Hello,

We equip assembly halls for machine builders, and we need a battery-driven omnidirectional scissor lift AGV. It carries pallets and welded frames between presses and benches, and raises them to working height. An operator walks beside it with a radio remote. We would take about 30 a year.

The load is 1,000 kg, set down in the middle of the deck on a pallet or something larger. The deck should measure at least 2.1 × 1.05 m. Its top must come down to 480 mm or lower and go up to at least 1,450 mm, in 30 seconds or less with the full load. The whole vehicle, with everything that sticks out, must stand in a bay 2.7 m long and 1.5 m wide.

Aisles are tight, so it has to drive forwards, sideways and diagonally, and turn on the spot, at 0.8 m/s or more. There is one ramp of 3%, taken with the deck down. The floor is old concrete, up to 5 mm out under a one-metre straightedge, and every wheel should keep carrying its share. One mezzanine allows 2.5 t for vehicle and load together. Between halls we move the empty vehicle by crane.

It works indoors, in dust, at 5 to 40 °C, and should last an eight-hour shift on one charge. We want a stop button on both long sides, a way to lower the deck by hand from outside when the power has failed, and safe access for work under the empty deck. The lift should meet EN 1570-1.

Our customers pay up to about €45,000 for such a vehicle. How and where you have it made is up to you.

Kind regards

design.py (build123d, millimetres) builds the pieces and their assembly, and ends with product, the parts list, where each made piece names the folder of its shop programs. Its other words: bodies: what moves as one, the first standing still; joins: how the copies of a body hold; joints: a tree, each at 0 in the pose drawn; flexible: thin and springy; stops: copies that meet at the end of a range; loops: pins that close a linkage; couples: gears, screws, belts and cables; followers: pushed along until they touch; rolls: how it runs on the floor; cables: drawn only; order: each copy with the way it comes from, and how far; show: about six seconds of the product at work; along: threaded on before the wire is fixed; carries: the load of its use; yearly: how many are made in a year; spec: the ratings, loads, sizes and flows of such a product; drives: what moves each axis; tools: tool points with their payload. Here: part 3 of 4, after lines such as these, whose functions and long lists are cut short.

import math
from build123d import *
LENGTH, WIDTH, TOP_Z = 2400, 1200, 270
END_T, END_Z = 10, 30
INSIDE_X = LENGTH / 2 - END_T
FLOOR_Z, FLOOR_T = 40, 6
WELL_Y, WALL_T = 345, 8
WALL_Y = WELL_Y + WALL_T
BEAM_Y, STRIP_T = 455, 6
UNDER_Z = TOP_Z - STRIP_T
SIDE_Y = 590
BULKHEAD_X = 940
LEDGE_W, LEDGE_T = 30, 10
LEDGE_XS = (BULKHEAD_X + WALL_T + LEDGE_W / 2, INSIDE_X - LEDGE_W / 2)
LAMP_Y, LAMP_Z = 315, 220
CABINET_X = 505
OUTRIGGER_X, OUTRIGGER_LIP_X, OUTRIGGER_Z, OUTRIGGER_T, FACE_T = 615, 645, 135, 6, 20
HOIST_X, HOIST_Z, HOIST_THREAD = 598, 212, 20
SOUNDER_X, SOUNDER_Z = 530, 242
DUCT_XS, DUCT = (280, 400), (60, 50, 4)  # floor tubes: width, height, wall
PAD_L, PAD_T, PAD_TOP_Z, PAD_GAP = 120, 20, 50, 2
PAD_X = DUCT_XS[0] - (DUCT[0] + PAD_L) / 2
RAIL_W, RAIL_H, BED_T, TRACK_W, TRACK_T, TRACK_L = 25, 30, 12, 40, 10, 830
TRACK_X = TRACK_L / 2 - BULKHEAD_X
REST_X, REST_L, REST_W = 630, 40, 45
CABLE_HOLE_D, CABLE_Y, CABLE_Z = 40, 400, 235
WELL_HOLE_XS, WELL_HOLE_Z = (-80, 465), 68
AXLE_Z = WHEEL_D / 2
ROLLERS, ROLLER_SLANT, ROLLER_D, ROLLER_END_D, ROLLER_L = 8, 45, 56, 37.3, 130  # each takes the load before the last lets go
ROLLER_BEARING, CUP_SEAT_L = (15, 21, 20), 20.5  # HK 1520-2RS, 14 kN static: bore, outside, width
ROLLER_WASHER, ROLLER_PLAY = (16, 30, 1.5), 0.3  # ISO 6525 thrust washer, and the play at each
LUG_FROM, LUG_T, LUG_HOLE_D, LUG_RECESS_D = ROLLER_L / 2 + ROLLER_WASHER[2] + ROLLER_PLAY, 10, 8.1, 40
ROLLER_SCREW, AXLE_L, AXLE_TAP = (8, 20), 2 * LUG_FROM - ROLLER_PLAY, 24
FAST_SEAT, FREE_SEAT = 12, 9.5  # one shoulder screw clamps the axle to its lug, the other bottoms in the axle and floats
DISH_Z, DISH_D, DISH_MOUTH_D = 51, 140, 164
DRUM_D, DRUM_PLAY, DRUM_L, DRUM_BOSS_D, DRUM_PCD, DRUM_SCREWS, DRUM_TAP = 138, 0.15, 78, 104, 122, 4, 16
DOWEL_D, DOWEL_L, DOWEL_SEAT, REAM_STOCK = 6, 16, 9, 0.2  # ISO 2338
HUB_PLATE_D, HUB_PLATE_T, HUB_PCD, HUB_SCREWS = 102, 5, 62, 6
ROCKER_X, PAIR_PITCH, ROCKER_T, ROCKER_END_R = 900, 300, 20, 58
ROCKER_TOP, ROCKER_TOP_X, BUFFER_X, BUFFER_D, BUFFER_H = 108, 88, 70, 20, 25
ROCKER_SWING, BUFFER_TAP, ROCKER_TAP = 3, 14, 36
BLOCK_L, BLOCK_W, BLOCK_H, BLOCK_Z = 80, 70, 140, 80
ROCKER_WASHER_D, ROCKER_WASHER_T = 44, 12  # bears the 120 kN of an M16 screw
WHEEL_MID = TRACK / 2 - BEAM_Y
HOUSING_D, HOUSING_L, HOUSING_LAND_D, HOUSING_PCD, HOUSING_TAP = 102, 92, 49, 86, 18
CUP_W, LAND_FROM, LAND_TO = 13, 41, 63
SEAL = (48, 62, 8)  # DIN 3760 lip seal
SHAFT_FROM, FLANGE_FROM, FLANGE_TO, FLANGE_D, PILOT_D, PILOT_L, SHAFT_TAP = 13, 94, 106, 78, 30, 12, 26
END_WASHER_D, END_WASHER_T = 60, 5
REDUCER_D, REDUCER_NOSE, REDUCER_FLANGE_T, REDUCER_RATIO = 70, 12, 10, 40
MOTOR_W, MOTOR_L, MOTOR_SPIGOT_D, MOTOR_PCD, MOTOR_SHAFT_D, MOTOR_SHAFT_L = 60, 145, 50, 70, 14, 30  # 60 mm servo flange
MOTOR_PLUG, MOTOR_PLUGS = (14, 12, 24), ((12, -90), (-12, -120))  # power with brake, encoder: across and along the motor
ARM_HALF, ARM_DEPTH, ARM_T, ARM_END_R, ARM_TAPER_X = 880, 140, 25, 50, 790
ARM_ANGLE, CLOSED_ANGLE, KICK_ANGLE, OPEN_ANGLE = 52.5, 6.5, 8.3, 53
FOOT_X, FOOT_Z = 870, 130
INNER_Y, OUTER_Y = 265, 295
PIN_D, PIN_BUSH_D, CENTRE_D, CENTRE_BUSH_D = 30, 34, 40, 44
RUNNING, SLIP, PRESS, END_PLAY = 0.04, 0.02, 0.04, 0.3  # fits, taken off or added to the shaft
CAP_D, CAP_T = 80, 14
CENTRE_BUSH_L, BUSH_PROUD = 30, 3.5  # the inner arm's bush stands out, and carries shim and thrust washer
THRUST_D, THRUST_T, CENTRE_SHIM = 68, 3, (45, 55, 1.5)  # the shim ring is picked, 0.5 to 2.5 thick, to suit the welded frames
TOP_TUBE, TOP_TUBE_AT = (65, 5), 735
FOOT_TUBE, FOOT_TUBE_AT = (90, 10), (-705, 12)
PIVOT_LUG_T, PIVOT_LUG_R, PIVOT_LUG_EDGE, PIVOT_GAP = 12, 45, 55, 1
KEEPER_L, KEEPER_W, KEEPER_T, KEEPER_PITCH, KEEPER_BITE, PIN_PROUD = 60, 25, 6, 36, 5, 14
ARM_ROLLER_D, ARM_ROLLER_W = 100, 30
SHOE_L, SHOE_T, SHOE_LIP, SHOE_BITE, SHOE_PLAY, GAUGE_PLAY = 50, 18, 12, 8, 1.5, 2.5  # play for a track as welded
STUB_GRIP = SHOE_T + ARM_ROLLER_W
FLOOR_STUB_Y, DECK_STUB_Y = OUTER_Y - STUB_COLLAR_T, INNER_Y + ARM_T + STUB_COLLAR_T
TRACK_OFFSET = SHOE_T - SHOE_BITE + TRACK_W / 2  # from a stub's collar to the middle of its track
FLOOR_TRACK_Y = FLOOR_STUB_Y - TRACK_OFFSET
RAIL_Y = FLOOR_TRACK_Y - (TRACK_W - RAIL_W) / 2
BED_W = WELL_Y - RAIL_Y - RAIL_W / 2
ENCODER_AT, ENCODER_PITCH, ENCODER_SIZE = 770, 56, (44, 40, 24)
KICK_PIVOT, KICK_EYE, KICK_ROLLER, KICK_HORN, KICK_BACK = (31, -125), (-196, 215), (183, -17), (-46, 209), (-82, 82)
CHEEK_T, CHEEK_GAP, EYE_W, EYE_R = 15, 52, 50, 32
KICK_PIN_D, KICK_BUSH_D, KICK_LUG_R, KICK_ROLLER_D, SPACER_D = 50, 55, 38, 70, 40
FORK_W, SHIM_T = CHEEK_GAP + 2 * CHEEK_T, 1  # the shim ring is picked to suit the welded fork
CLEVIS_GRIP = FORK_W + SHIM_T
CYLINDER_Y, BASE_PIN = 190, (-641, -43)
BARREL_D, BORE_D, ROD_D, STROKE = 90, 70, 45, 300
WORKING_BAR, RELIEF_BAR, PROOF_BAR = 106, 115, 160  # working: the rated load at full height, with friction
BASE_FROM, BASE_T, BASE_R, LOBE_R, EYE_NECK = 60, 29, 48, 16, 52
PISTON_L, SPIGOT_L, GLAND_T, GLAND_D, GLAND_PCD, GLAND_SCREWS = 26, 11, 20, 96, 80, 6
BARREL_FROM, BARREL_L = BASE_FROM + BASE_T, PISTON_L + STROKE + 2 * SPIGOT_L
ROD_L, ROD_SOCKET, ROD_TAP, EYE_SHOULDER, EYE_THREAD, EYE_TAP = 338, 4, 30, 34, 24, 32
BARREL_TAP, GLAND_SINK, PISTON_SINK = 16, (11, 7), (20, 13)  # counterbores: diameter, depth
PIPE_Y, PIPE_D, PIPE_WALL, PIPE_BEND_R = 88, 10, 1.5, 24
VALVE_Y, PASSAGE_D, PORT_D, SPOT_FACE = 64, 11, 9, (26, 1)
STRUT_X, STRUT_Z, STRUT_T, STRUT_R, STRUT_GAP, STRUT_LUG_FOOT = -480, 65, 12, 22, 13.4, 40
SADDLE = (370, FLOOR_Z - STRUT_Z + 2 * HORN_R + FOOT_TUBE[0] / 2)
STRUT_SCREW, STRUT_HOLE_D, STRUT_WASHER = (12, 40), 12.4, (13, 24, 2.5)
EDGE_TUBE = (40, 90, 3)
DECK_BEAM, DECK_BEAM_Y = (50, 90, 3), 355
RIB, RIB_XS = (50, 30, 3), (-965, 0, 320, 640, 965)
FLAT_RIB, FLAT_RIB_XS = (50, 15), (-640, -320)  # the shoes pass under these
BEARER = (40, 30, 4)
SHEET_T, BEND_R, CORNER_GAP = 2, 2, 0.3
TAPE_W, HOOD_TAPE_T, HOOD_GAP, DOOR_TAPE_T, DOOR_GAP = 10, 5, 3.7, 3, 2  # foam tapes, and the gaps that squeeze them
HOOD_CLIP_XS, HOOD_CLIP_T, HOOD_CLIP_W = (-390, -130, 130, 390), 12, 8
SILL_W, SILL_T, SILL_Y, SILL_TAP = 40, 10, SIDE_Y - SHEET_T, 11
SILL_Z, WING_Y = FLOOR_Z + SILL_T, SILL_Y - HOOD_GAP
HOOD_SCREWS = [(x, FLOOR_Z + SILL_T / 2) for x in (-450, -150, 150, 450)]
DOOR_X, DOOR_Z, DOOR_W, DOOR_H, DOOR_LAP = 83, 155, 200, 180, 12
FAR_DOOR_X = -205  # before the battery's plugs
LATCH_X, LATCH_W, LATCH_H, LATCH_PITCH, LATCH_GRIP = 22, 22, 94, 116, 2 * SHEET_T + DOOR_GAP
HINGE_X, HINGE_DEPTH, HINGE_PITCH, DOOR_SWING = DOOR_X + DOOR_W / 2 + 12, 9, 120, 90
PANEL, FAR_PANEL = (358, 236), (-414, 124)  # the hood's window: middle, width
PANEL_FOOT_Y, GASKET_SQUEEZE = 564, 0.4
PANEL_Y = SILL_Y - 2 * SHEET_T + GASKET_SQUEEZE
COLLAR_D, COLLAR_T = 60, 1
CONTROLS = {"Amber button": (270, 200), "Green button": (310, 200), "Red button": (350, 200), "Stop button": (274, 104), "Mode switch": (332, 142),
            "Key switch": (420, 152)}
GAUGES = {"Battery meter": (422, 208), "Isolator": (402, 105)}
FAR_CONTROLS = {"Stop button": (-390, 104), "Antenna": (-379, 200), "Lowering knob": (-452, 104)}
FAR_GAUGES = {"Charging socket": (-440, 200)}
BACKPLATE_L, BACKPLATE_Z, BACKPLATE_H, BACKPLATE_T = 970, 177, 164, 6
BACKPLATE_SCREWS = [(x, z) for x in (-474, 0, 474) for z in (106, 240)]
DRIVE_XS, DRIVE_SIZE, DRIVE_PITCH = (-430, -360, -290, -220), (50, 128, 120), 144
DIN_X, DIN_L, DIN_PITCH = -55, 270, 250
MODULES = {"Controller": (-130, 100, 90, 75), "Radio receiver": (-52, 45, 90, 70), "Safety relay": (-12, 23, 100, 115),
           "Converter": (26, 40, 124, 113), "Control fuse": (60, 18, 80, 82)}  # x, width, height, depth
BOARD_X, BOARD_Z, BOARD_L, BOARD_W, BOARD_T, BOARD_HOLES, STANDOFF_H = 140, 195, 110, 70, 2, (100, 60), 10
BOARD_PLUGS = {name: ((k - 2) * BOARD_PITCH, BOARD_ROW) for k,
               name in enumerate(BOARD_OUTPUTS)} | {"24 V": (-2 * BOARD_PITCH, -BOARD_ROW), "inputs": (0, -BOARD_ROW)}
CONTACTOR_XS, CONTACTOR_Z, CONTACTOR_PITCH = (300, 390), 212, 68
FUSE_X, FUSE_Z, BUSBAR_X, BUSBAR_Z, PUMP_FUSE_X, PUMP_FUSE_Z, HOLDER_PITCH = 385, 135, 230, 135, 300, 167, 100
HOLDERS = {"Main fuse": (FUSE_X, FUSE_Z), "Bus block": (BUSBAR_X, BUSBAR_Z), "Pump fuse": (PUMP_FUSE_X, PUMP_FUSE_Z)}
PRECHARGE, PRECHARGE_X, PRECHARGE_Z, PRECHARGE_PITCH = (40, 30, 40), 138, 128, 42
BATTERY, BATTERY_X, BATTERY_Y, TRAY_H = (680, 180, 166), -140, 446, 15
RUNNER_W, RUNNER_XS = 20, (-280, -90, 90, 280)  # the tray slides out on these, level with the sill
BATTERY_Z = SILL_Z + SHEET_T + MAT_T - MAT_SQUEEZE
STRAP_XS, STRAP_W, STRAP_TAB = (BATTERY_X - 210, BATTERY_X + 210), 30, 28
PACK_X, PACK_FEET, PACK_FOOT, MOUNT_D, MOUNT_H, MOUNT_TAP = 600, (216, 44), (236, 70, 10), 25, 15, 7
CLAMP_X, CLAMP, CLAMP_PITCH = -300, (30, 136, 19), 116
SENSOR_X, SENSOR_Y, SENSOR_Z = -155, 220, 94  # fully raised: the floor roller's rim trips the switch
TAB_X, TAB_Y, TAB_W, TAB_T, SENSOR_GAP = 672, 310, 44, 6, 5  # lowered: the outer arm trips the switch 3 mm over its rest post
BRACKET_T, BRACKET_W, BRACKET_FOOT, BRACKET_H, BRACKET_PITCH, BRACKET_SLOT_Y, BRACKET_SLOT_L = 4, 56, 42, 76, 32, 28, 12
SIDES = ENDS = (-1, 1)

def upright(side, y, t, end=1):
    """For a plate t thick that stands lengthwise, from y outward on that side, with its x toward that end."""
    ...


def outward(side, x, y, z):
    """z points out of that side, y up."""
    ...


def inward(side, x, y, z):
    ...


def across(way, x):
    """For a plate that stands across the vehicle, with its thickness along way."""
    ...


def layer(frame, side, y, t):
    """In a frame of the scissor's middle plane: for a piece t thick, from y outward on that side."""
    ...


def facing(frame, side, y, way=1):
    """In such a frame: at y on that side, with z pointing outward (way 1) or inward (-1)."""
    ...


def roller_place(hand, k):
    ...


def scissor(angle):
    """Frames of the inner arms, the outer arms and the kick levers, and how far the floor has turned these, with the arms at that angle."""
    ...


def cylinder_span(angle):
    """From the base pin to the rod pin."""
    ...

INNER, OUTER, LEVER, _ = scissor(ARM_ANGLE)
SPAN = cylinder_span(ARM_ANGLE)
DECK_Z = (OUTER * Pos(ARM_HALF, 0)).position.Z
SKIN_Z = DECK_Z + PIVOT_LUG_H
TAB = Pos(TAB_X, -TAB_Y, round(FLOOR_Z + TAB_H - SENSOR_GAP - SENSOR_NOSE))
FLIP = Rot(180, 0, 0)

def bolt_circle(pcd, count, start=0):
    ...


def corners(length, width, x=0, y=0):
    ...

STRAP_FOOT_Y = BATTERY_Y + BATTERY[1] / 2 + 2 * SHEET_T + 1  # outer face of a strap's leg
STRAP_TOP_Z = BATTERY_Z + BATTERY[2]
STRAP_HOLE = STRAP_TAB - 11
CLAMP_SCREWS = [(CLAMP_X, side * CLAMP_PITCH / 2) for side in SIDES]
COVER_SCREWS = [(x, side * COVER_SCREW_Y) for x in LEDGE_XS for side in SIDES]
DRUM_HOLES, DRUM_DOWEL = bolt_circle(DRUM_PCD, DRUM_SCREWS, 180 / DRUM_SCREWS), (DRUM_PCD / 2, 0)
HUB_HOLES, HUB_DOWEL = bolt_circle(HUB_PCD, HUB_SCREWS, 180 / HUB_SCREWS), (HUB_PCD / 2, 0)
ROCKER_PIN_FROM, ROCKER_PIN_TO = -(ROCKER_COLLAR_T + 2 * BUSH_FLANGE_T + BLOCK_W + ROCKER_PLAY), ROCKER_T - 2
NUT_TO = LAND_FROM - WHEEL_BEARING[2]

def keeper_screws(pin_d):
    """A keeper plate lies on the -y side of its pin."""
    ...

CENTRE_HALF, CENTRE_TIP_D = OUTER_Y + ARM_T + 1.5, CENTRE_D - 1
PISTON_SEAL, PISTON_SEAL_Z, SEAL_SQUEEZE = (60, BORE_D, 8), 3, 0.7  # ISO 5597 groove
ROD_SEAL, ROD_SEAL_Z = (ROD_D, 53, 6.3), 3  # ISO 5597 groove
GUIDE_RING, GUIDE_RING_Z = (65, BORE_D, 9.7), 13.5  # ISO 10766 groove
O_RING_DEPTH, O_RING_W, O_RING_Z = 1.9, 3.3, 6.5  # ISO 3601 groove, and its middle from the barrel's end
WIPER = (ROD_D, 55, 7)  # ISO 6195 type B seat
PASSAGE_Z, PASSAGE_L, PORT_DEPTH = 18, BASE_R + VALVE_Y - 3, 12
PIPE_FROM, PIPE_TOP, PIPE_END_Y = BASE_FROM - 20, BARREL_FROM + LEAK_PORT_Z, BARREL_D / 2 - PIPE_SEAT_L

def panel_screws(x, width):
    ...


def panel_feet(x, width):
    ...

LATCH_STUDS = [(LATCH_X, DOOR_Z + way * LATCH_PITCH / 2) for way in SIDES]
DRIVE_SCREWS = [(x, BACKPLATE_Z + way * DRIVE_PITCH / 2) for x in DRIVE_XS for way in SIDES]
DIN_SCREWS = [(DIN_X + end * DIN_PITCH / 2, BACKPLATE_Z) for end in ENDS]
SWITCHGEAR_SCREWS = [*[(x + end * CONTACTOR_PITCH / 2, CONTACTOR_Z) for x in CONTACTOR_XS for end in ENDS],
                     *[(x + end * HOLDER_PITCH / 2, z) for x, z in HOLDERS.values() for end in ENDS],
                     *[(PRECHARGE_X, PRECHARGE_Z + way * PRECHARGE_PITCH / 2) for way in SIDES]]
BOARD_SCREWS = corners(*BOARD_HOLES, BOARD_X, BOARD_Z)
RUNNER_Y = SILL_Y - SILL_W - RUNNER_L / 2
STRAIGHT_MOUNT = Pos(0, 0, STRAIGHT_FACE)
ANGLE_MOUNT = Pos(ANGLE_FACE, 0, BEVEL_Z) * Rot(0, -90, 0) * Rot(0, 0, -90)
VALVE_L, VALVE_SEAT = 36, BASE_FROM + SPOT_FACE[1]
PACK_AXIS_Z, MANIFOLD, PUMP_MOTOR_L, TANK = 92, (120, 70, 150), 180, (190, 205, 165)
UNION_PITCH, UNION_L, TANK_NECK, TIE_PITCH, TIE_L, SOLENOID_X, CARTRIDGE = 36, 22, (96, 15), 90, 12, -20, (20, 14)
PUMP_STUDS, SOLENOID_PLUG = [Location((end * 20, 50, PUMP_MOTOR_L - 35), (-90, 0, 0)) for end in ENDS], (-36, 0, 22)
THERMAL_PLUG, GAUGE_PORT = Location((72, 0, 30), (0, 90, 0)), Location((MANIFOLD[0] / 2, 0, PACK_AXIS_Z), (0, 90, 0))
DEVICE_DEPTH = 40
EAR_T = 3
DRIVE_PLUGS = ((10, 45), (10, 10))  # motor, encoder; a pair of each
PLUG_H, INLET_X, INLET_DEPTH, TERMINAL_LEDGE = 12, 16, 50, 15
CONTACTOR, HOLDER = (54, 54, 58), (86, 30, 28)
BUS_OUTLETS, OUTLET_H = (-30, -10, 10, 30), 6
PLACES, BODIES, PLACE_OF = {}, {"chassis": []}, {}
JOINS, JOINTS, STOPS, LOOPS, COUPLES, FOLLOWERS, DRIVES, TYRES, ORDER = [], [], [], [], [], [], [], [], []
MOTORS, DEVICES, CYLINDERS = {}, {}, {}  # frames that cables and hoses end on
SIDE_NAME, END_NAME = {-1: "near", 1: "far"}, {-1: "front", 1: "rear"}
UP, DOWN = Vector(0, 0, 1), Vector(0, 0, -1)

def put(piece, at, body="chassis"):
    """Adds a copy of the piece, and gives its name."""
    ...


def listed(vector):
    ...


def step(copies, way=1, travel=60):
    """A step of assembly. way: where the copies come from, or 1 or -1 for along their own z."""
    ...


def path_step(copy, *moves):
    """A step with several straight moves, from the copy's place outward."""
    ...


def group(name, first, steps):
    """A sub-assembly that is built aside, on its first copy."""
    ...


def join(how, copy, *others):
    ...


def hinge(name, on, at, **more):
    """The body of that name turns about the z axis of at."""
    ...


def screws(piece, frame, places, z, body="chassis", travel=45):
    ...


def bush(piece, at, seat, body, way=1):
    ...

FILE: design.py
def weld_chassis():
    """MAG fillet welds; the frame is painted as one."""
    floor = put("Floor plate", Pos(0, 0, FLOOR_Z - FLOOR_T))
    ORDER.append({"put": [floor]})

    def weld(piece, at, *onto, way=UP):
        ORDER.append(step(join("weld", copy := put(piece, at), *onto), way, 300))
        return copy

    lugs = pivot_lugs(FOOT, INNER_Y, "chassis")
    ORDER.extend(step(join("weld", lug, floor), UP, 200) for lug in lugs)
    walls = {side: weld(f"{SIDE_NAME[side].title()} wall", upright(side, WELL_Y, WALL_T), floor) for side in SIDES}
    ducts = [weld("Floor tube", Location((x, 0, FLOOR_Z + DUCT[1] / 2), (0, 0, 90)), floor, *walls.values()) for x in DUCT_XS]
    for x in RUNNER_XS:
        weld("Battery runner", Pos(BATTERY_X + x, RUNNER_Y, FLOOR_Z + SILL_T / 2), floor)
    weld("Kick pad", Pos(PAD_X, 0, PAD_TOP_Z - PAD_T), floor, ducts[0], *walls.values())
    crossings, blocks, faces, webs, frames = {}, {}, {}, {}, {}
    for end in ENDS:
        crossings[end] = (weld("Bulkhead", across(end, end * BULKHEAD_X), floor, *walls.values()),
                          weld("End plate", across(end, end * INSIDE_X), floor, *walls.values()))
        for x, plate in zip(LEDGE_XS, crossings[end]):
            weld("Ledge", Pos(end * x, 0, UNDER_Z - LEDGE_T / 2), plate)
    join("weld", crossings[1][0], *lugs)
    for side, wall in walls.items():
        bed = weld("Rail bed", Pos(TRACK_X, side * (WELL_Y - BED_W / 2), FLOOR_Z), floor, wall)
        rail = weld("Rail", Pos(TRACK_X, side * RAIL_Y, FLOOR_Z + RAIL_H / 2), floor, bed, crossings[-1][0])
        weld("Track", Pos(TRACK_X, side * FLOOR_TRACK_Y, FLOOR_Z + RAIL_H + TRACK_T / 2), rail)
        weld("Strut lug", layer(STRUT, side, STRUT_GAP / 2, STRUT_T), floor)
        post = weld("Rest post", Pos(REST_X, side * (WELL_Y - REST_W / 2), FLOOR_Z), floor, wall)
        if side < 0:
            weld("Switch tab", TAB * Pos(0, 0, -TAB_T), wall, post)
        weld(f"{SIDE_NAME[side].title()} sill", outward(side, 0, SILL_Y, 0), floor)
        for end in ENDS:
            blocks[end, side] = weld("Rocker block", outward(side, end * ROCKER_X, WALL_Y, AXLE_Z), wall)
            webs[end, side] = (weld("Diaphragm", across(side, end * (CABINET_X + OUTRIGGER_T / 2) - side * OUTRIGGER_T / 2), wall, floor),
                               weld("Outrigger side", across(side, end * (OUTRIGGER_X - OUTRIGGER_T / 2) - side * OUTRIGGER_T / 2), wall))
            faces[end, side] = weld("Sounder face" if (end, side) == (1, -1) else "Outrigger face", upright(side, SIDE_Y - FACE_T, FACE_T, end),
                                    *webs[end, side])
        strip = weld("Top strip", Location((0, 0, UNDER_Z), (0, 0, 90 - 90 * side)), wall,
                     *[copy for end in ENDS for copy in (crossings[end][1], faces[end, side], *webs[end, side])])
        for x in HOOD_CLIP_XS:
            weld("Hood clip", across(side, x - side * HOOD_CLIP_T / 2), strip, way=Vector(0, side, 0))
        frames[side] = (floor, strip, *[webs[end, side][0] for end in ENDS])
    ORDER.extend(step(join("glue", put("Hood seal", outward(side, 0, SIDE_Y, 0)), *frame), 1, 200) for side, frame in frames.items())
    for (end, side), block in blocks.items():
        ORDER.append(step(join("press", put("Rocker bush", inward(side, end * ROCKER_X, WALL_Y, AXLE_Z)), block), 1, 40))
        ORDER.append(bush("Rocker bush", outward(side, end * ROCKER_X, WALL_Y + BLOCK_W, AXLE_Z), block, "chassis"))
        ORDER.extend(step(join("snap", put("Grommet", PLACE_OF[web] * Pos(CABLE_Y, CABLE_Z)), web), -1, 20) for web in webs[end, side])
    for wall, xs in zip(walls.values(), (WELL_HOLE_XS, WELL_HOLE_XS[1:])):
        ORDER.extend(step(join("snap", put("Wall grommet", PLACE_OF[wall] * Pos(x, WELL_HOLE_Z)), wall), -1, 20) for x in xs)
    for x, duct in zip(DUCT_XS, ducts):
        ORDER.extend(bush("Duct grommet", inward(side, x, WALL_Y, FLOOR_Z + DUCT[1] / 2), duct, "chassis", -1) for side in SIDES)


def pivot_lugs(frame, arm_y, body):
    return [put("Pivot lug", layer(frame, side, y, PIVOT_LUG_T), body) for side in SIDES
            for y in (arm_y + ARM_T + PIVOT_GAP, arm_y - PIVOT_GAP - PIVOT_LUG_T)]


def build_roller(name, at, wheel):
    """A tread on its core, two needle bearings, the axle and two thrust washers."""
    core = put("Roller core", at, name)
    steps = [step(join("overmould", put("Roller tread", at, name), core), 1, 140),
             *[bush("Roller bearing", at * turn * Pos(0, 0, ROLLER_L / 2 - CUP_SEAT_L), core, name) for turn in (Location(), FLIP)],
             step(put("Roller axle", at * Pos(0, 0, LUG_FROM - AXLE_L / 2), wheel), 1, 140),
             *[step(put("Roller washer", at * turn * Pos(0, 0, ROLLER_L / 2 + ROLLER_PLAY), wheel), 1, 20) for turn in (Location(), FLIP)]]
    hinge(name, wheel, at)
    return group(name, core, steps)


def dowel(at, seat, body):
    """Half of it is pressed into the face at z = 0."""
    return bush("Dowel", at * Pos(0, 0, -DOWEL_L / 2), seat, body)

def build_wheel(wheel, at, hand):
    drum, steps, treads = put("Wheel drum", at, wheel), [], []
    heads = (Pos(0, 0, LUG_FROM + LUG_T), FLIP * Pos(0, 0, AXLE_L - LUG_FROM - FREE_SEAT + ROLLER_SCREW[1]))
    for turn in (Location(), FLIP):
        steps.append(dowel(at * turn * Pos(*DRUM_DOWEL, DRUM_L / 2), drum, wheel))
        steps.append(step(put("Right wheel disc" if hand > 0 else "Left wheel disc", at * turn, wheel)))
        steps.append(screws("Screw M8x25, thread lock", at * turn, DRUM_HOLES, DISH_Z, wheel))
    for k in range(ROLLERS):
        place, name = at * roller_place(hand, k), f"{wheel} roller {k + 1}"
        steps.append(step(build_roller(name, place, wheel), place.x_axis.direction, 70))
        steps += [step(put("Roller screw, thread lock", place * head, wheel)) for head in heads]
        treads += [copy for copy in BODIES[name] if "tread" in copy]
    TYRES.append([wheel, *treads])
    return group(wheel, drum, steps)


def build_bearing_unit(wheel, axle, rocker):
    """The wheel shaft in two tapered roller bearings, back to back, set by the lock nut."""
    housing, shaft = put("Bearing housing", axle, rocker), put("Wheel shaft", axle, wheel)
    outer, inner = (step([join("press", put("Wheel bearing cup", at, rocker), housing), join("press", put("Wheel bearing cone", at, wheel), shaft)])
                    for at in (axle * Pos(0, 0, LAND_TO), axle * Pos(0, 0, LAND_FROM) * FLIP))
    return group(f"{wheel} bearing unit", housing, [
        outer, bush("Shaft seal", axle * Pos(0, 0, HOUSING_L - SEAL[2] - 1), housing, rocker), step(shaft, 1, 100), inner,
        step(put("Bearing lock nut", axle * Pos(0, 0, NUT_TO), wheel), -1), dowel(axle * Pos(*HUB_DOWEL, FLANGE_TO), shaft, wheel)])


def build_drive(wheel, axle, rocker, straight):
    """Motor, reducer, bearing unit and wheel on one end of a rocker; gives the motor's flange and the steps."""
    kind, mount, turn = ("Straight", STRAIGHT_MOUNT, 0) if straight else ("Angle", ANGLE_MOUNT, 45)
    flange, hub, rotor, out = axle * mount, axle * Rot(0, 0, turn), f"{wheel} rotor", axle.z_axis.direction
    hand = round(math.copysign(1, axle.position.X * axle.position.Y))  # the top rollers form an X
    reducer = [put(f"{kind} reducer", axle, rocker), put(f"{kind} reducer input", flange, rotor), put(f"{kind} reducer output", hub, wheel)]
    motor = [put("Wheel motor", flange, rocker), put("Motor rotor", flange, rotor)]
    hinge(wheel, rocker, Pos((axle * Pos(0, 0, WHEEL_MID)).position) * Rot(-90, 0, 0))
    hinge(rotor, rocker, flange)
    COUPLES.append({"follows": rotor, "drive": wheel, "ratio": REDUCER_RATIO * round(out.Y), "between": reducer[1:], "unit": True})
    DRIVES.append({"joint": wheel, "by": motor, "rated": 45, "peak": 90, "speed": 450, "brake": True})
    return flange, [
        step(reducer, -1, 80), step(build_bearing_unit(wheel, hub, rocker), out),
        screws("Screw M8x45, thread lock", hub * FLIP, bolt_circle(HOUSING_PCD, 4), ROCKER_T + REDUCER_FLANGE_T, rocker, 120),
        step(motor, -1), screws("Screw M5x16, thread lock", flange * FLIP, bolt_circle(MOTOR_PCD, 4, 45), 8, rocker, 160),
        step(build_wheel(wheel, hub * Pos(0, 0, WHEEL_MID), hand), out, 140),
        step(put("Hub plate", hub * Pos(0, 0, WHEEL_MID + DISH_Z), wheel)),
        screws("Screw M8x30, thread lock", hub, HUB_HOLES, WHEEL_MID + DISH_Z + HUB_PLATE_T, wheel)]


def fit_rocker(end, side):
    rocker, out = f"{END_NAME[end]} {SIDE_NAME[side]} rocker", Vector(0, side, 0)
    pivot = outward(side, end * ROCKER_X, BEAM_Y - ROCKER_T, AXLE_Z)
    hinge(rocker, "chassis", pivot, range=[-ROCKER_SWING, ROCKER_SWING], holds_by="load")
    plate = put("Rocker", Pos(end * ROCKER_X, 0, AXLE_Z) * upright(side, BEAM_Y - ROCKER_T, ROCKER_T, end), rocker)
    buffers = {way: put("Rocker buffer", pivot * Location((way * BUFFER_X, ROCKER_TOP, ROCKER_T / 2), (-90, 0, 0)), rocker) for way in ENDS}
    STOPS.extend({"joint": rocker, "at": way * ROCKER_SWING, "between": [buffer, f"Top strip-{SIDES.index(side) + 1}"]} for way,
                 buffer in buffers.items())
    steps = [step(buffers.values())]
    for way, kind in ((1, "end"), (-1, "inner")):
        axle = outward(side, end * (ROCKER_X + way * PAIR_PITCH / 2), BEAM_Y, AXLE_Z) * Rot(0, 0, 180 * (way < 0 and end != side))
        MOTORS[end, side, way], more = build_drive(f"{END_NAME[end]} {SIDE_NAME[side]} {kind} wheel", axle, rocker, way > 0)
        steps += more
    back = pivot * Pos(0, 0, ROCKER_PIN_FROM) * FLIP
    ORDER.append(step(put("Rocker pin", pivot, rocker), 1, 120))
    ORDER.append(path_step(put("End washer", back, rocker), out * -15, UP * 200))
    ORDER.append(path_step(put("End bolt, thread lock", back * Pos(0, 0, END_WASHER_T), rocker), out * -28, UP * 200))
    ORDER.append(path_step(group(rocker, plate, steps), out * 20, DOWN * 25, out * 400))
    ORDER.append(step(put("Rocker washer", pivot * Pos(0, 0, ROCKER_T), rocker), 1, 200))
    ORDER.append(step(put("Rocker screw, thread lock", pivot * Pos(0, 0, ROCKER_T + ROCKER_WASHER_T), rocker), 1, 200))


def clevis_pin(frame, side, body):
    """Through a fork round the cylinder's plane, from inboard, with its shim ring and circlip."""
    at = facing(frame, side, CYLINDER_Y - FORK_W / 2)
    pin = put("Clevis pin", at, body)
    return [step(pin, -1, 100), step(put("Shim ring", at * Pos(0, 0, FORK_W), body), 1, 15),
            step(join("snap", put("Circlip", at * Pos(0, 0, CLEVIS_GRIP + END_PLAY), body), pin), 1, 15)]


def pin_and_keeper(piece, d, at, body, away):
    screw_places, out = keeper_screws(d), at.z_axis.direction * 100
    return [path_step(put(piece, at, body), out, away), path_step(put("Keeper plate", at * Pos(0, screw_places[0][1]), body),
                                                                  at.y_axis.direction * -12, out, away),
            *[path_step(put("Screw M8x16, thread lock", at * Pos(x, y, KEEPER_T), body), out, away) for x, y in screw_places]]


def rolling_end(side, at, arm_copy, body, track_body):
    """A stub in the arm carries shoe and roller; the track lies toward -y of at."""
    shoe, wheel = (f"{SIDE_NAME[side]} {track_body} {what}" for what in ("shoe", "roller"))
    seat, pin = at * Pos(0, 0, SHOE_T), listed((at * Pos(0, 0, SHOE_T / 2)).position)
    stub, roller = join("press", put("Roller stub", at, body), arm_copy), put("Arm roller", seat, wheel)
    hinge(wheel, body, seat * Pos(0, 0, ARM_ROLLER_W / 2))
    JOINTS.append({"name": shoe, "type": "slide", "on": track_body, "moves": shoe, "at": pin, "axis": [1, 0, 0]})
    LOOPS.append({"between": [shoe, body], "at": pin, "axis": [0, 1, 0]})
    return [step(stub), step(put("Guide shoe", at, shoe)), step(group(wheel, roller, [bush("Roller bush", seat, roller, wheel)]),
                                                                at.z_axis.direction),
            step(join("snap", put("Circlip", at * Pos(0, 0, STUB_GRIP + END_PLAY), body), stub), 1, 15)]


def weld_arms(piece, frame, y, tubes, body):
    """Both arms are welded to the cross tubes in a jig, drilled and honed in line, and bushed."""
    arms = {side: join("weld", put(piece, layer(frame, side, y, ARM_T), body), *tubes) for side in SIDES}
    return arms, [*[step(copy, Vector(0, side, 0)) for side, copy in arms.items()],
                  *[bush("Arm bush", facing(frame * Pos(ARM_HALF, 0), side, y), copy, body) for side, copy in arms.items()]]


def thrust_face(side, arm_copy, body):
    """Bush, shim ring and thrust washer stay on the inner arm while the outer frame goes over it."""
    face = facing(INNER, side, INNER_Y + ARM_T)
    sleeve = join("press", put("Inner centre bush", face * Pos(0, 0, BUSH_PROUD - CENTRE_BUSH_L), body), arm_copy)
    return [step(sleeve), step(put("Centre shim", face, body)),
            bush("Thrust washer", face * Pos(0, 0, CENTRE_SHIM[2]), sleeve, body)]


def fit_scissor():
    inner, outer = "inner frame", "outer frame"
    hinge(inner, "chassis", FOOT)
    hinge(outer, inner, INNER)
    hinge("deck", outer, DECK_PIVOT)
    tubes = [put("Centre tube", INNER, inner), put("Inner top tube", INNER * Pos(-TOP_TUBE_AT, 0), inner)]
    lugs = {side: join("weld", put("Kick lug", layer(LEVER, side, CYLINDER_Y - EYE_W / 2, EYE_W), inner), tubes[0]) for side in SIDES}
    inner_arms, steps = weld_arms("Inner arm", INNER, INNER_Y, tubes, inner)
    steps = [*[step(lug, Vector(0, side, 0), 120) for side, lug in lugs.items()], steps[0], step(tubes[1], Vector(0, 1, 0)), *steps[1:]]
    steps += [move for side, copy in inner_arms.items() for move in thrust_face(side, copy, inner)]
    steps += [bush("Kick bush", facing(LEVER, side, CYLINDER_Y + EYE_W / 2, -1), lug, inner) for side, lug in lugs.items()]
    steps += [step(put("Lift encoder", ENCODER, inner)), screws("Screw M6x12, thread lock", ENCODER,
                                                                [(0, side * ENCODER_PITCH / 2) for side in SIDES], EAR_T, inner)]
    ORDER.append(step(group(inner, tubes[0], steps), UP, 300))
    for side in SIDES:
        ORDER.extend(pin_and_keeper("Arm pin", PIN_D, facing(FOOT, side, INNER_Y - PIVOT_GAP - PIVOT_LUG_T, -1), "chassis", UP * 250))

    tubes = [put("Foot tube", OUTER * Pos(*FOOT_TUBE_AT), outer), put("Outer top tube", OUTER * Pos(TOP_TUBE_AT, 0), outer)]
    lugs = [join("weld", put("Cylinder lug", layer(OUTER * Pos(*BASE_PIN), side, y, CHEEK_T), outer), tubes[0]) for side in SIDES for y in CHEEK_YS]
    outer_arms, steps = weld_arms("Outer arm", OUTER, OUTER_Y, tubes, outer)
    steps = [step(lugs, Vector(1, 0, 0.25).normalized()), steps[0], step(tubes[1], Vector(0, 1, 0)), *steps[1:]]
    for side, copy in outer_arms.items():
        steps.append(bush("Centre bush", facing(OUTER, side, OUTER_Y), copy, outer))
        steps += rolling_end(side, facing(OUTER * Pos(-ARM_HALF, 0) * Rot(0, 0, -ARM_ANGLE), side, FLOOR_STUB_Y, -1), copy, outer, "chassis")
    ORDER.append(path_step(group(outer, tubes[0], steps), (OFF_TRACK, 0, 0), UP * 60, INNER.x_axis.direction * -1100))
    ORDER.append(step(put("Centre shaft", INNER, inner), 1, 700))
    for side, copy in inner_arms.items():
        cap = facing(INNER, side, CENTRE_HALF)
        ORDER.extend([step(put("Centre cap", cap, inner)), step(put("Centre screw, thread lock", cap * Pos(0, 0, CAP_T), inner))])
        ORDER.extend(rolling_end(side, facing(INNER * Pos(-ARM_HALF, 0) * Rot(0, 0, 180 + ARM_ANGLE), side, DECK_STUB_Y), copy, inner, "deck"))


def fit_strut():
    strut, seat = put("Service strut", STRUT * Pos(0, 0, -STRUT_T / 2), "strut"), STRUT * Pos(0, 0, STRUT_GAP / 2 + STRUT_T)
    head = seat * Pos(0, 0, STRUT_WASHER[2])
    ORDER.extend([step(strut, UP, 300), step(put("Strut washer", seat)), step(put("Strut screw", head)),
                  step(put("Strut nut", head * Pos(0, 0, -STRUT_SCREW[1]) * FLIP))])
    tube = (STRUT.inverse() * OUTER * Pos(*FOOT_TUBE_AT)).position
    swing = round(math.degrees(math.atan2(tube.Y, tube.X) - math.asin(SADDLE[1] / tube.length)), 3)
    hinge("strut", "chassis", STRUT, range=[0, swing], holds_by="hand")
    STOPS.extend({"joint": "strut", "at": at, "between": [strut, other]} for at, other in ((0, "Floor plate-1"), (swing, "Foot tube-1")))


def fit_kick_lever(side):
    lever, wheel = f"{SIDE_NAME[side]} kick lever", f"{SIDE_NAME[side]} kick roller"
    spacer = put("Lever spacer", facing(LEVER * Pos(*KICK_HORN), side, CYLINDER_Y), lever)
    steps = [step(join("weld", put("Kick lever", layer(LEVER, side, y, CHEEK_T), lever), spacer), Vector(0, way * side, 0)) for way,
             y in zip(SIDES, CHEEK_YS)]
    seat = facing(LEVER * Pos(*KICK_ROLLER), side, CYLINDER_Y - EYE_W / 2)
    roller = put("Kick roller", seat, wheel)
    steps += [step(group(wheel, roller, [bush("Eye bush", seat, roller, wheel)]), LEVER.x_axis.direction, 80),
              *clevis_pin(LEVER * Pos(*KICK_ROLLER), side, lever)]
    ORDER.append(path_step(group(lever, spacer, steps), LEVER.x_axis.direction * -100, LEVER.y_axis.direction * -70, LEVER.x_axis.direction * -230))
    ORDER.extend(pin_and_keeper("Kick pin", KICK_PIN_D, facing(LEVER * Rot(0, 0, 90), side, CHEEK_YS[0], -1), lever, (-300, 0, 0)))
    hinge(lever, "inner frame", LEVER * Pos(0, 0, -side * CYLINDER_Y), range=[0, KICK])
    FOLLOWERS.append({"joint": lever, "between": [roller, "Kick pad-1"], "toward": -1})
    hinge(wheel, lever, seat * Pos(0, 0, EYE_W / 2))
    STOPS.append({"joint": lever, "at": 0, "between": [BODIES[lever][1], "Centre tube-1"]})
    return lever


def kicked(angle):
    return {f"{name} kick lever": angle for name in SIDE_NAME.values()}


def fit_cylinder(side, lever):
    name, ram = f"{SIDE_NAME[side]} cylinder", f"{SIDE_NAME[side]} ram"
    base_pin, rod_pin = OUTER * Pos(*BASE_PIN), LEVER * Pos(*KICK_EYE)
    axis = SPAN.normalized()
    at = CYLINDERS[side] = Plane(base_pin.position + (0, side * CYLINDER_Y, 0), Vector(0, -side, 0).cross(axis), axis).location
    rod_at, head = at * Pos(0, 0, SPAN.length - EYE_SHOULDER - ROD_L), at * Pos(0, 0, BARREL_FROM + BARREL_L)
    piston_at = rod_at * Pos(0, 0, ROD_SOCKET - PISTON_L)
    rod, piston, gland = put("Piston rod", rod_at, ram), put("Piston", piston_at, ram), put("Gland", head, name)
    plunger = group(ram, rod, [
        step(put("Piston O-ring", rod_at * Pos(0, 0, -O_RING_DEPTH / 2), ram), -1), step(piston, -1),
        step(put("Piston screw, thread lock", piston_at * Pos(0, 0, PISTON_SINK[1]) * FLIP, ram)),
        step(join("snap", put("Guide ring", piston_at * Pos(0, 0, GUIDE_RING_Z + 0.1), ram), piston), -1),
        step(join("snap", put("Piston seal", piston_at * Pos(0, 0, PISTON_SEAL_Z + 1.1), ram), piston), -1)])
    base, eye = put("Cylinder base", at * Pos(0, 0, BASE_FROM), name), put("Base eye", at * Rot(90, 0, 0) * Pos(0, 0, -EYE_W / 2), name)
    barrel, pipe, holes = put("Barrel", at * Pos(0, 0, BARREL_FROM), name), put("Leak pipe", at, name), bolt_circle(GLAND_PCD, GLAND_SCREWS)
    foot = group(f"{name} base", base, [
        step(join("weld", eye, base), -axis), bush("Eye bush", PLACE_OF[eye], eye, name),
        step(put("Port plug", at * Location((0, -BASE_R, BASE_FROM + PASSAGE_Z), (90, 0, 0)), name)),
        step(put("Holding valve", at * Pos(0, VALVE_Y, VALVE_SEAT) * FLIP, name)),
        step(join("snap", put("Barrel O-ring", at * Pos(0, 0, BARREL_FROM + O_RING_Z), name), base))])
    cap = group(f"{name} gland", gland, [
        step(join("snap", put("Barrel O-ring", head * Pos(0, 0, -O_RING_Z), name), gland), -1),
        step(join("snap", put("Rod seal", head * Pos(0, 0, ROD_SEAL_Z + 0.9), name), gland)),
        bush("Rod wiper", head * Pos(0, 0, GLAND_T - WIPER[2]), gland, name)])
    ORDER.append(path_step(group(name, barrel, [
        step(join("solder", pipe, barrel), at.y_axis.direction),  # it is torch-brazed before the bore is honed
        step(plunger, -axis, 700), step(foot, -axis, 80), screws("Screw M6x40, thread lock", PLACE_OF[base] * FLIP, holes, 0, name, 130),
        step(cap, axis, 400), screws("Screw M6x25, thread lock", head, holes, GLAND_T - GLAND_SINK[1], name),
        step(put("Rod eye", at * Pos(0, 0, SPAN.length), ram)),
        step(join("press", put("Leak union", at * Pos(0, PIPE_Y, PIPE_FROM), name), pipe), -1)]), (-80, 0, 125), (-700, 0, 0)))
    ORDER.extend(clevis_pin(base_pin, side, "outer frame") + clevis_pin(rod_pin, side, lever))
    hinge(name, "outer frame", base_pin * Pos(0, 0, -side * CYLINDER_Y))
    LOOPS.append({"between": [ram, lever], "at": listed((at * Pos(0, 0, SPAN.length)).position), "axis": [0, 1, 0]})
    slide = {"name": ram, "type": "slide", "on": name, "moves": ram, "at": listed(head.position), "axis": listed(axis)}
    if side < 0:  # both cylinders have the same pressure, and so make one axis
        slide.update(name="lift", range=[LIFT_CLOSED, LIFT_OPEN])
        rated, peak = (round(2 * math.pi / 4 * BORE_D ** 2 * bar / 10, -2) for bar in (WORKING_BAR, RELIEF_BAR))
        # The forces are those of both cylinders; the brake is the pack's check valve and shut lowering valve
        DRIVES.append({"joint": "lift", "by": [barrel, rod], "rated": rated, "peak": peak, "speed": 12, "brake": True})
    JOINTS.append(slide)


def fit_deck():
    """The frame is welded upside down on its skin, with stitch welds."""
    skin, steps = put("Deck skin", Pos(0, 0, SKIN_Z), "deck"), []

    def weld(piece, x, y, drop, turn, *onto):
        steps.append(step(join("weld", copy := put(piece, Location((x, y, SKIN_Z - drop), (0, 0, turn)), "deck"), *onto), DOWN, 200))
        return copy

    w, h, _ = EDGE_TUBE
    ends = [weld("Deck end", end * (LENGTH - w) / 2, 0, h / 2, -90 * end, skin) for end in ENDS]
    beams = [weld("Deck beam", 0, side * (DECK_BEAM_Y + DECK_BEAM[0] / 2), h / 2, 0, skin, *ends) for side in SIDES]
    ribs = [weld("Deck rib", x, 0, RIB[1] / 2, 90, skin, *beams) for x in RIB_XS]
    bearers = []
    for side, beam in zip(SIDES, beams):
        weld("Deck side", 0, side * (WIDTH - w) / 2, h / 2, 90 - 90 * side, skin, *ends)
        bearers.append(weld("Track bearer", sum(RIB_XS[:2]) / 2, side * (DECK_BEAM_Y - BEARER[0] / 2), BEARER[1] / 2, 0, skin, beam, *ribs[:2]))
    for x in FLAT_RIB_XS:
        weld("Flat rib", x, 0, FLAT_RIB[1] / 2, 90, skin, *bearers)
    for side, bearer in zip(SIDES, bearers):
        weld("Track", TRACK_X, side * (DECK_STUB_Y + TRACK_OFFSET), BEARER[1] + TRACK_T / 2, 0, bearer)
    steps += [step(join("weld", lug, skin, ribs[-1]), DOWN, 200) for lug in pivot_lugs(DECK_PIVOT, OUTER_Y, "deck")]
    ORDER.append(path_step(group("deck", skin, steps), (-OFF_TRACK, 0, 0), UP * 200))
    for side in SIDES:
        ORDER.extend(pin_and_keeper("Arm pin", PIN_D, facing(DECK_PIVOT, side, OUTER_Y - PIVOT_GAP - PIVOT_LUG_T, -1), "deck", DOWN * 250))


def device(piece, at, t, nut="Panel nut"):
    """A panel device, with its nut behind a sheet t thick."""
    return [step(put(piece, at)), step(put(nut, at * Pos(0, 0, -t) * FLIP), 1, 45)]


def fit_electrics():
    plate, steps = put("Backplate", BACKPLATE * Pos(0, 0, -BACKPLATE_T)), []
    rail = put("DIN rail", BACKPLATE * Pos(DIN_X, BACKPLATE_Z))
    units = [*[("Servo drive", x, BACKPLATE_Z) for x in DRIVE_XS], *[("Contactor", x, CONTACTOR_Z) for x in CONTACTOR_XS],
             *[(piece, *at) for piece, at in HOLDERS.items()], ("Precharge relay", PRECHARGE_X, PRECHARGE_Z)]
    steps += [step([rail, *[put(piece, BACKPLATE * Pos(x, z)) for piece, x, z in units]]),
              screws("Screw M4x8, thread lock", BACKPLATE, DRIVE_SCREWS + SWITCHGEAR_SCREWS, EAR_T, travel=150),
              screws("Screw M4x6, thread lock", BACKPLATE, DIN_SCREWS, 1),
              step([join("snap", put(piece, BACKPLATE * Pos(size[0], BACKPLATE_Z)), rail) for piece, size in MODULES.items()], 1, 150),
              screws("Board standoff", BACKPLATE, BOARD_SCREWS, 0),
              step(put("Interface board", BACKPLATE * Pos(BOARD_X, BOARD_Z, STANDOFF_H)), 1, 150),
              screws("Screw M3x6, thread lock", BACKPLATE, BOARD_SCREWS, STANDOFF_H + BOARD_T)]
    ORDER.extend([path_step(group("backplate", plate, steps), (0, -10, 0), DOWN * 20, (0, -300, 0)),
                  screws("Screw M6x12, thread lock", BACKPLATE, BACKPLATE_SCREWS, 0)])
    tray = put("Battery tray", Pos(BATTERY_X, BATTERY_Y, SILL_Z))
    load = [step(put(piece, Pos(BATTERY_X, BATTERY_Y, z))) for piece, z in (("Battery mat", SILL_Z + SHEET_T), ("Battery", BATTERY_Z))]
    ORDER.append(step(group("battery", tray, load), Vector(0, 1, 0), 300))
    ORDER.append(step([put("Battery strap", Pos(x, 0, 0)) for x in STRAP_XS], Vector(0, 1, 0), 300))
    ORDER.append(screws("Screw M6x12, thread lock", Location(), [(x, STRAP_FOOT_Y + STRAP_HOLE) for x in STRAP_XS], SILL_Z + 2 * SHEET_T))
    ORDER.append(screws("Screw M6x8, thread lock", outward(1, 0, WALL_Y, STRAP_TOP_Z + SHEET_T + STRAP_HOLE), [(-x, 0) for x in STRAP_XS], SHEET_T))
    foot, face = Location((SENSOR_X, -SENSOR_Y, FLOOR_Z), (0, 0, 180)), outward(-1, SENSOR_X, SENSOR_Y, SENSOR_Z)
    ORDER.append(step(group("switch bracket", put("Switch bracket", foot), device("Limit switch", face, BRACKET_T, "Switch nut")), UP, 300))
    ORDER.append(screws("Screw M6x8, thread lock", foot, [(end * BRACKET_PITCH / 2, -BRACKET_SLOT_Y) for end in ENDS], BRACKET_T, travel=300))
    ORDER.extend([step(put("Limit switch", TAB)), path_step(put("Switch nut", TAB * Pos(0, 0, -TAB_T) * FLIP), DOWN * 45, (0, 80, 0), UP * 200)])
    for end in ENDS:
        for side in SIDES:
            ORDER.extend(device("Lamp", across(end, end * LENGTH / 2) * Pos(side * LAMP_Y, LAMP_Z), END_T))
    ORDER.append(step(put("Sounder", outward(-1, SOUNDER_X, SIDE_Y, SOUNDER_Z))))


def fit_power_pack():
    ORDER.append(screws("Pack mount", Location(), corners(*PACK_FEET, PACK_X), FLOOR_Z, travel=300))
    manifold = put("Pump manifold", PACK)
    tank = join("press", put("Oil tank", PACK * Pos(0, -MANIFOLD[1] / 2, PACK_AXIS_Z)), manifold)  # on an O-ring, under a band clamp
    ORDER.append(step([manifold, tank, put("Pump motor", PUMP_MOTOR), put("Lowering solenoid", SOLENOID)], 1, 300))
    ORDER.append(screws("Screw M6x16, thread lock", PACK, corners(*PACK_FEET), PACK_FOOT[2], travel=300))
    ORDER.append(step(put("Pressure sensor", PACK * GAUGE_PORT)))
    ORDER.extend([step(put("Hose clamp", Pos(CLAMP_X, 0, FLOOR_Z)), 1, 300),
                  screws("Screw M6x25, thread lock", Location(), CLAMP_SCREWS, FLOOR_Z + CLAMP[2], travel=300)])


def fit_panel(side, kind, window, controls, gauges):
    back = outward(side, 0, PANEL_Y, 0)
    sheet = put(f"{kind} panel", back)
    steps = [step([join("press", put("Panel clinch nut", back * Pos(x, z) * FLIP), sheet) for x, z in panel_screws(*window)]),
             step(join("glue", put(f"{kind} gasket", back * Pos(0, 0, SHEET_T)), sheet))]
    for control, place in (controls | gauges).items():
        t = SHEET_T
        if control == "Stop button":
            steps.append(step(put("Stop collar", back * Pos(*place, t))))
            t += COLLAR_T
        DEVICES[side, control] = back * Pos(*place, t)
        steps += device(control, DEVICES[side, control], t, "Ring nut" if control in gauges else "Panel nut")
    feet = [(-side * x, side * PANEL_FOOT_Y) for x in panel_feet(*window)]
    ORDER.extend([step(group(f"{kind.lower()} panel", sheet, steps), UP, 250), screws("Screw M6x8, thread lock", Location(), feet, SILL_Z + SHEET_T)])


def fit_cabinet(side, piece, door_x, window):
    face, name = outward(side, 0, SIDE_Y, 0), f"{SIDE_NAME[side]} door"
    opening = face * Pos(door_x - DOOR_X, 0)
    back, front = opening * Pos(0, 0, DOOR_GAP), opening * Pos(0, 0, DOOR_GAP + SHEET_T)
    cover, door = put(piece, face), put("Door", back, name)
    seal = join("glue", put("Door seal", back * Pos(DOOR_X, DOOR_Z), name), door)
    studs = [join("press", put("Latch stud", front * Pos(x, z) * FLIP, name), door) for x, z in LATCH_STUDS]
    pins = [opening * Pos(HINGE_X, DOOR_Z + way * HINGE_PITCH / 2, -HINGE_DEPTH) for way in SIDES]
    latch = front * Pos(LATCH_X, DOOR_Z)
    housing, cam = put("Latch housing", latch, name), put("Latch cam", latch, f"{SIDE_NAME[side]} latch")
    steps = [*[step([join("weld", put("Hinge leaf", at), cover), join("weld", put("Hinge knuckle", at, name), door)], -1) for at in pins],
             step(group(name, door, [step(studs, -1), step(seal, -1)]), face.z_axis.direction), step([housing, cam], -1),
             step([put("Latch nut", front * Pos(x, z, -2 * SHEET_T) * FLIP, name) for x, z in LATCH_STUDS])]
    ORDER.extend([step(group(f"{SIDE_NAME[side]} cabinet", cover, steps), face.z_axis.direction, 200), screws("Hood screw", face, HOOD_SCREWS, 0),
                  screws("Panel screw, thread lock", face, panel_screws(*window), 0)])
    hinge(name, "chassis", opening * Location((HINGE_X, DOOR_Z, -HINGE_DEPTH), (-90, 0, 0)), range=[0, DOOR_SWING],
          after={f"{SIDE_NAME[side]} latch": -90}, holds_by="hand")
    hinge(f"{SIDE_NAME[side]} latch", name, latch, range=[-90, 0], holds_by=[housing, cam])
    STOPS.append({"joint": name, "at": 0, "between": [seal, cover]})


def fit_covers():
    for end in ENDS:
        top = Location((0, 0, UNDER_Z), (0, 0, 90 - 90 * end))
        ORDER.extend([step(put("End cover", top)), screws("Cover screw", top, COVER_SCREWS, STRIP_T)])
        ORDER.extend(step(put("Hoist ring", outward(side, end * HOIST_X, SIDE_Y, HOIST_Z))) for side in SIDES)


FOOT = Location((FOOT_X, 0, FOOT_Z), (90, 0, 0))
DECK_PIVOT = Location((FOOT_X, 0, DECK_Z), (90, 0, 180))
STRUT = Location((STRUT_X, 0, STRUT_Z), (90, 180, 0))
CHEEK_YS = (CYLINDER_Y - FORK_W / 2, CYLINDER_Y + CHEEK_GAP / 2)
LIFT_CLOSED, LIFT_KICK, LIFT_OPEN = (round(cylinder_span(angle).length - SPAN.length, 2) for angle in (CLOSED_ANGLE, KICK_ANGLE, OPEN_ANGLE))
KICK = round(scissor(CLOSED_ANGLE)[3], 3)
OFF_TRACK = 130  # so far the shoes slide to leave their tracks
ENCODER = facing(INNER * Pos(ENCODER_AT, 0), -1, INNER_Y, -1)
BACKPLATE = outward(-1, 0, WALL_Y + BACKPLATE_T, 0)
PACK = Pos(PACK_X, 0, FLOOR_Z + MOUNT_H)
PUMP_MOTOR = PACK * outward(1, 0, MANIFOLD[1] / 2, PACK_AXIS_Z)
SOLENOID = PACK * Pos(SOLENOID_X, 0, MANIFOLD[2])

weld_chassis()
fit_electrics()
fit_power_pack()
fit_strut()
fit_panel(-1, "Control", PANEL, CONTROLS, GAUGES)
fit_panel(1, "Charging", FAR_PANEL, FAR_CONTROLS, FAR_GAUGES)
fit_cabinet(-1, "Cabinet hood", DOOR_X, PANEL)
fit_cabinet(1, "Battery hood", FAR_DOOR_X, FAR_PANEL)
for vehicle_side in SIDES:
    for vehicle_end in ENDS:
        fit_rocker(vehicle_end, vehicle_side)
fit_scissor()
for vehicle_side in SIDES:
    fit_cylinder(vehicle_side, fit_kick_lever(vehicle_side))
fit_deck()
fit_covers()


# ======================================================================== Cables and hoses

CABLES = []
SIGNAL_D, ENCODER_D, MOTOR_D, POWER_D = 4, 6, 8, 10

RED, DARK, GREY, ORANGE, GREEN = "red rubber", "black rubber", "grey rubber", "orange rubber", "green rubber"
TROUGH_Z, UPPER_DUCT_Z, LOW_LOOM_Z, PANEL_LOOM_Z, TOP_LOOM_Z = 56, 76, 92, 250, 257
RISER_DEPTH, DROP_X, LANE = 190, CABINET_X - 30, 4.5
HOLE_DEPTH, WELL_DEPTH = CABLE_Y - WALL_Y - BACKPLATE_T, -40
PANEL_DEPTH = PANEL_Y + SHEET_T - DEVICE_DEPTH - WALL_Y - BACKPLATE_T
HOSE_LOOP_X, BOWDEN_D, BOWDEN_BEND_R = -520, 5, 45


def cable(d, finish, *way, radius=None):
    """way: its ends and corners, which are rounded; a body's name stands before the first point that this body carries."""
    body, points, through = "chassis", [], []
    for item in way:
        if isinstance(item, str):
            body = item
        else:
            points.append((body, Vector(item)))
    heads = [(b - a).normalized() for (_, a), (_, b) in zip(points, points[1:])]
    for (body, point), before, after in zip(points, heads[:1] + heads, heads + heads[-1:]):
        reach = (radius or 3.2 * d) * (after - before).length / (after + before).length
        ends = [(point - before * reach, before), (point + after * reach, after)] if reach > 0.5 else [(point, after)]
        through += [[body, listed(at), listed(head)] for at, head in ends]
    CABLES.append({"d": d, "finish": finish, "through": through})
    return through


def cabinet(x, z, depth):
    """A point of the near cabinet, so deep in front of the backplate."""
    return (BACKPLATE * Pos(x, z, depth)).position


def patch(start, end, z, depth):
    """Along the loom at height z, in a lane of its own. A terminal is (x, z) on a top or bottom face, or (x, z, depth)."""
    def drop(x, height, *seat):
        return [*(cabinet(x, height, d) for d in (*seat, depth)), cabinet(x, z, depth)]

    return drop(*start) + drop(*end)[::-1]


def terminal(module, dx, way):
    x, _, height, _ = MODULES[module]
    return x + dx, BACKPLATE_Z + way * height / 2


def board_plug(name):
    x, y = BOARD_PLUGS[name]
    return BOARD_X + x, BOARD_Z + y, STANDOFF_H + BOARD_T


def beside(path, offset):
    """A path that keeps its place in a loom through every corner."""
    heads = [(b - a).normalized() for a, b in zip(path, path[1:])]
    points = [path[0] + offset]
    for corner, before, after in zip(path[1:], heads, heads[1:] + heads[-1:]):
        points.append(points[-1] + before * ((corner - points[-1]).dot(before + after) / before.dot(before + after)))
    return points


def lay_motor_looms():
    """One loom for each corner; those of the far side cross in the first floor tube."""
    for x, (end, side), depth in zip(DRIVE_XS, ((-1, -1), (-1, 1), (1, 1), (1, -1)), (HOLE_DEPTH, 80, 103, 126)):
        duct_x = DUCT_XS[0] + end * 12
        if side > 0:
            middle = [cabinet(x, TROUGH_Z, depth), cabinet(duct_x, TROUGH_Z, depth), Vector(duct_x, CABLE_Y, TROUGH_Z),
                      Vector(duct_x, CABLE_Y, CABLE_Z)]
        elif end > 0:
            middle = [cabinet(x, TROUGH_Z, depth), cabinet(DROP_X, TROUGH_Z, depth), cabinet(DROP_X, CABLE_Z, depth),
                      cabinet(DROP_X, CABLE_Z, HOLE_DEPTH)]
        else:
            middle = [cabinet(-DROP_X, TROUGH_Z, depth), cabinet(-DROP_X, CABLE_Z, depth)]
        loom = [cabinet(x, BACKPLATE_Z, RISER_DEPTH), cabinet(x, TROUGH_Z, RISER_DEPTH), *middle,
                Vector(end * (CABINET_X + 10), side * CABLE_Y, CABLE_Z)]
        for way in ENDS:
            rocker, flange = f"{END_NAME[end]} {SIDE_NAME[side]} rocker", MOTORS[end, side, way]
            for d, finish, lane, (dx, dz), (plug_x, plug_z) in zip((MOTOR_D, ENCODER_D), (ORANGE, GREEN), (-LANE, LANE), DRIVE_PLUGS, MOTOR_PLUGS):
                top, *run = beside(loom, Vector(way * LANE, lane, dz))
                socket = cabinet(x + way * dx, BACKPLATE_Z + dz, DRIVE_SIZE[2] + PLUG_H)
                plug = (flange * Pos(plug_x, (MOTOR_W + MOTOR_PLUG[1]) / 2, plug_z)).position + UP * (MOTOR_PLUG[1] / 2)
                turn = Vector(plug.X, run[-1].Y, run[-1].Z)
                last = [(end * ROCKER_X, turn.Y, turn.Z), rocker, turn, plug + UP * 35] if way > 0 else [turn, rocker, plug + UP * 20]
                cable(d, finish, socket, top, *run, *last, plug)


def lay_power():
    """Battery, fuse, isolator, main contactor, distribution block; the pump has a contactor and a fuse of its own."""
    fuse_out, fuse_in, bus_plus, bus_minus, fused, unfused = (x + end * HOLDER[0] / 3 for x, _ in HOLDERS.values() for end in ENDS)
    pump_out, pump_in, main_out, main_in = (x + end * CONTACTOR[0] / 3 for x in CONTACTOR_XS for end in ENDS)
    low, high, clear = HOLDER[2] + PLUG_H / 2, CONTACTOR[2] + PLUG_H / 2, 108
    switch_x, switch_z = GAUGES["Isolator"]
    plus, minus, charge = (BATTERY_ENDS[name] for name in ("plus", "minus", "charge"))
    return_x = DUCT_XS[1] - 18
    cable(POWER_D, RED, plus, (fuse_in, plus.Y, plus.Z), (fuse_in, plus.Y, TROUGH_Z), cabinet(fuse_in, TROUGH_Z, low), cabinet(fuse_in, FUSE_Z, low))
    cable(POWER_D, RED, cabinet(fuse_out, FUSE_Z, low), cabinet(fuse_out, FUSE_Z, 90), cabinet(switch_x - 14, switch_z, 160),
          cabinet(switch_x - 14, switch_z, PANEL_DEPTH))
    cable(POWER_D, RED, cabinet(switch_x + 14, switch_z, PANEL_DEPTH), cabinet(switch_x + 14, switch_z, 160), cabinet(main_in, CONTACTOR_Z, clear),
          cabinet(main_in, CONTACTOR_Z, high))
    cable(POWER_D, RED, cabinet(main_out, CONTACTOR_Z, high), cabinet(pump_in, CONTACTOR_Z, high))
    cable(POWER_D, RED, cabinet(pump_in, CONTACTOR_Z, high), cabinet(pump_in, CONTACTOR_Z, clear), cabinet(bus_plus, BUSBAR_Z, clear),
          cabinet(bus_plus, BUSBAR_Z, low))
    cable(POWER_D, DARK, minus, (return_x, minus.Y, minus.Z), (return_x, minus.Y, UPPER_DUCT_Z), cabinet(return_x, UPPER_DUCT_Z, low),
          cabinet(bus_minus, UPPER_DUCT_Z, low), cabinet(bus_minus, BUSBAR_Z, low))

    red_x, black_x = (WELL_HOLE_XS[1] + end * 7 for end in ENDS)
    far_stud, near_stud = ((PUMP_MOTOR * at * Pos(0, 0, 22)).position for at in PUMP_STUDS)
    cable(POWER_D, RED, cabinet(pump_out, CONTACTOR_Z, high), cabinet(pump_out, CONTACTOR_Z, 125), cabinet(unfused, PUMP_FUSE_Z, 125),
          cabinet(unfused, PUMP_FUSE_Z, low))
    cable(POWER_D, RED, *patch((fused, PUMP_FUSE_Z, low), (red_x, 0), UPPER_DUCT_Z, 68)[:-1],
          (red_x, far_stud.Y, UPPER_DUCT_Z), (red_x, far_stud.Y, far_stud.Z + 38), far_stud + UP * 38, far_stud)
    cable(POWER_D, DARK, cabinet(bus_minus, BUSBAR_Z, low), cabinet(bus_minus, BUSBAR_Z, 88), cabinet(bus_minus + 80, UPPER_DUCT_Z, 88),
          cabinet(black_x, UPPER_DUCT_Z, 88),
          (black_x, near_stud.Y, UPPER_DUCT_Z), (black_x, near_stud.Y, near_stud.Z), near_stud)

    floor_z, inlet_z = FLOOR_Z + POWER_D / 2 + 1, BACKPLATE_Z - DRIVE_SIZE[1] / 2 - PLUG_H
    for k, (x, dx) in enumerate(zip(DRIVE_XS[::-1], BUS_OUTLETS)):
        cable(POWER_D, DARK, cabinet(BUSBAR_X + dx, BUSBAR_Z - HOLDER[1] / 2 - OUTLET_H, HOLDER[2] / 2),
              cabinet(BUSBAR_X + dx, floor_z + 11 * (3 - k), HOLDER[2] / 2),
              cabinet(BUSBAR_X - 220, floor_z, INLET_DEPTH - 13 * k), cabinet(DRIVE_XS[-1] + 80, floor_z, INLET_DEPTH - 13 * k),
              cabinet(x + INLET_X, floor_z, INLET_DEPTH), cabinet(x + INLET_X, inlet_z, INLET_DEPTH))
    cable(SIGNAL_D, RED, *patch(terminal("Control fuse", 0, -1), (PRECHARGE_X - 14, PRECHARGE_Z - PRECHARGE[1] / 2), LOW_LOOM_Z + 6, 30))
    cable(SIGNAL_D, RED, cabinet(PRECHARGE_X + PRECHARGE[0] / 2, BUSBAR_Z, low), cabinet(bus_plus, BUSBAR_Z, low))
    cable(POWER_D, RED, *patch((main_in, CONTACTOR_Z), terminal("Control fuse", 0, 1), PANEL_LOOM_Z, high))
    cable(SIGNAL_D, RED, *patch(terminal("Control fuse", 0, -1), terminal("Converter", 8, -1), LOW_LOOM_Z, high))
    cable(SIGNAL_D, DARK, *patch((bus_minus, BUSBAR_Z), terminal("Converter", -8, 1), TOP_LOOM_Z, low))
    socket = (DEVICES[1, "Charging socket"] * Pos(0, 0, -DEVICE_DEPTH)).position
    cable(POWER_D, DARK, socket, (socket.X, charge.Y, socket.Z), (socket.X, charge.Y, charge.Z), charge)
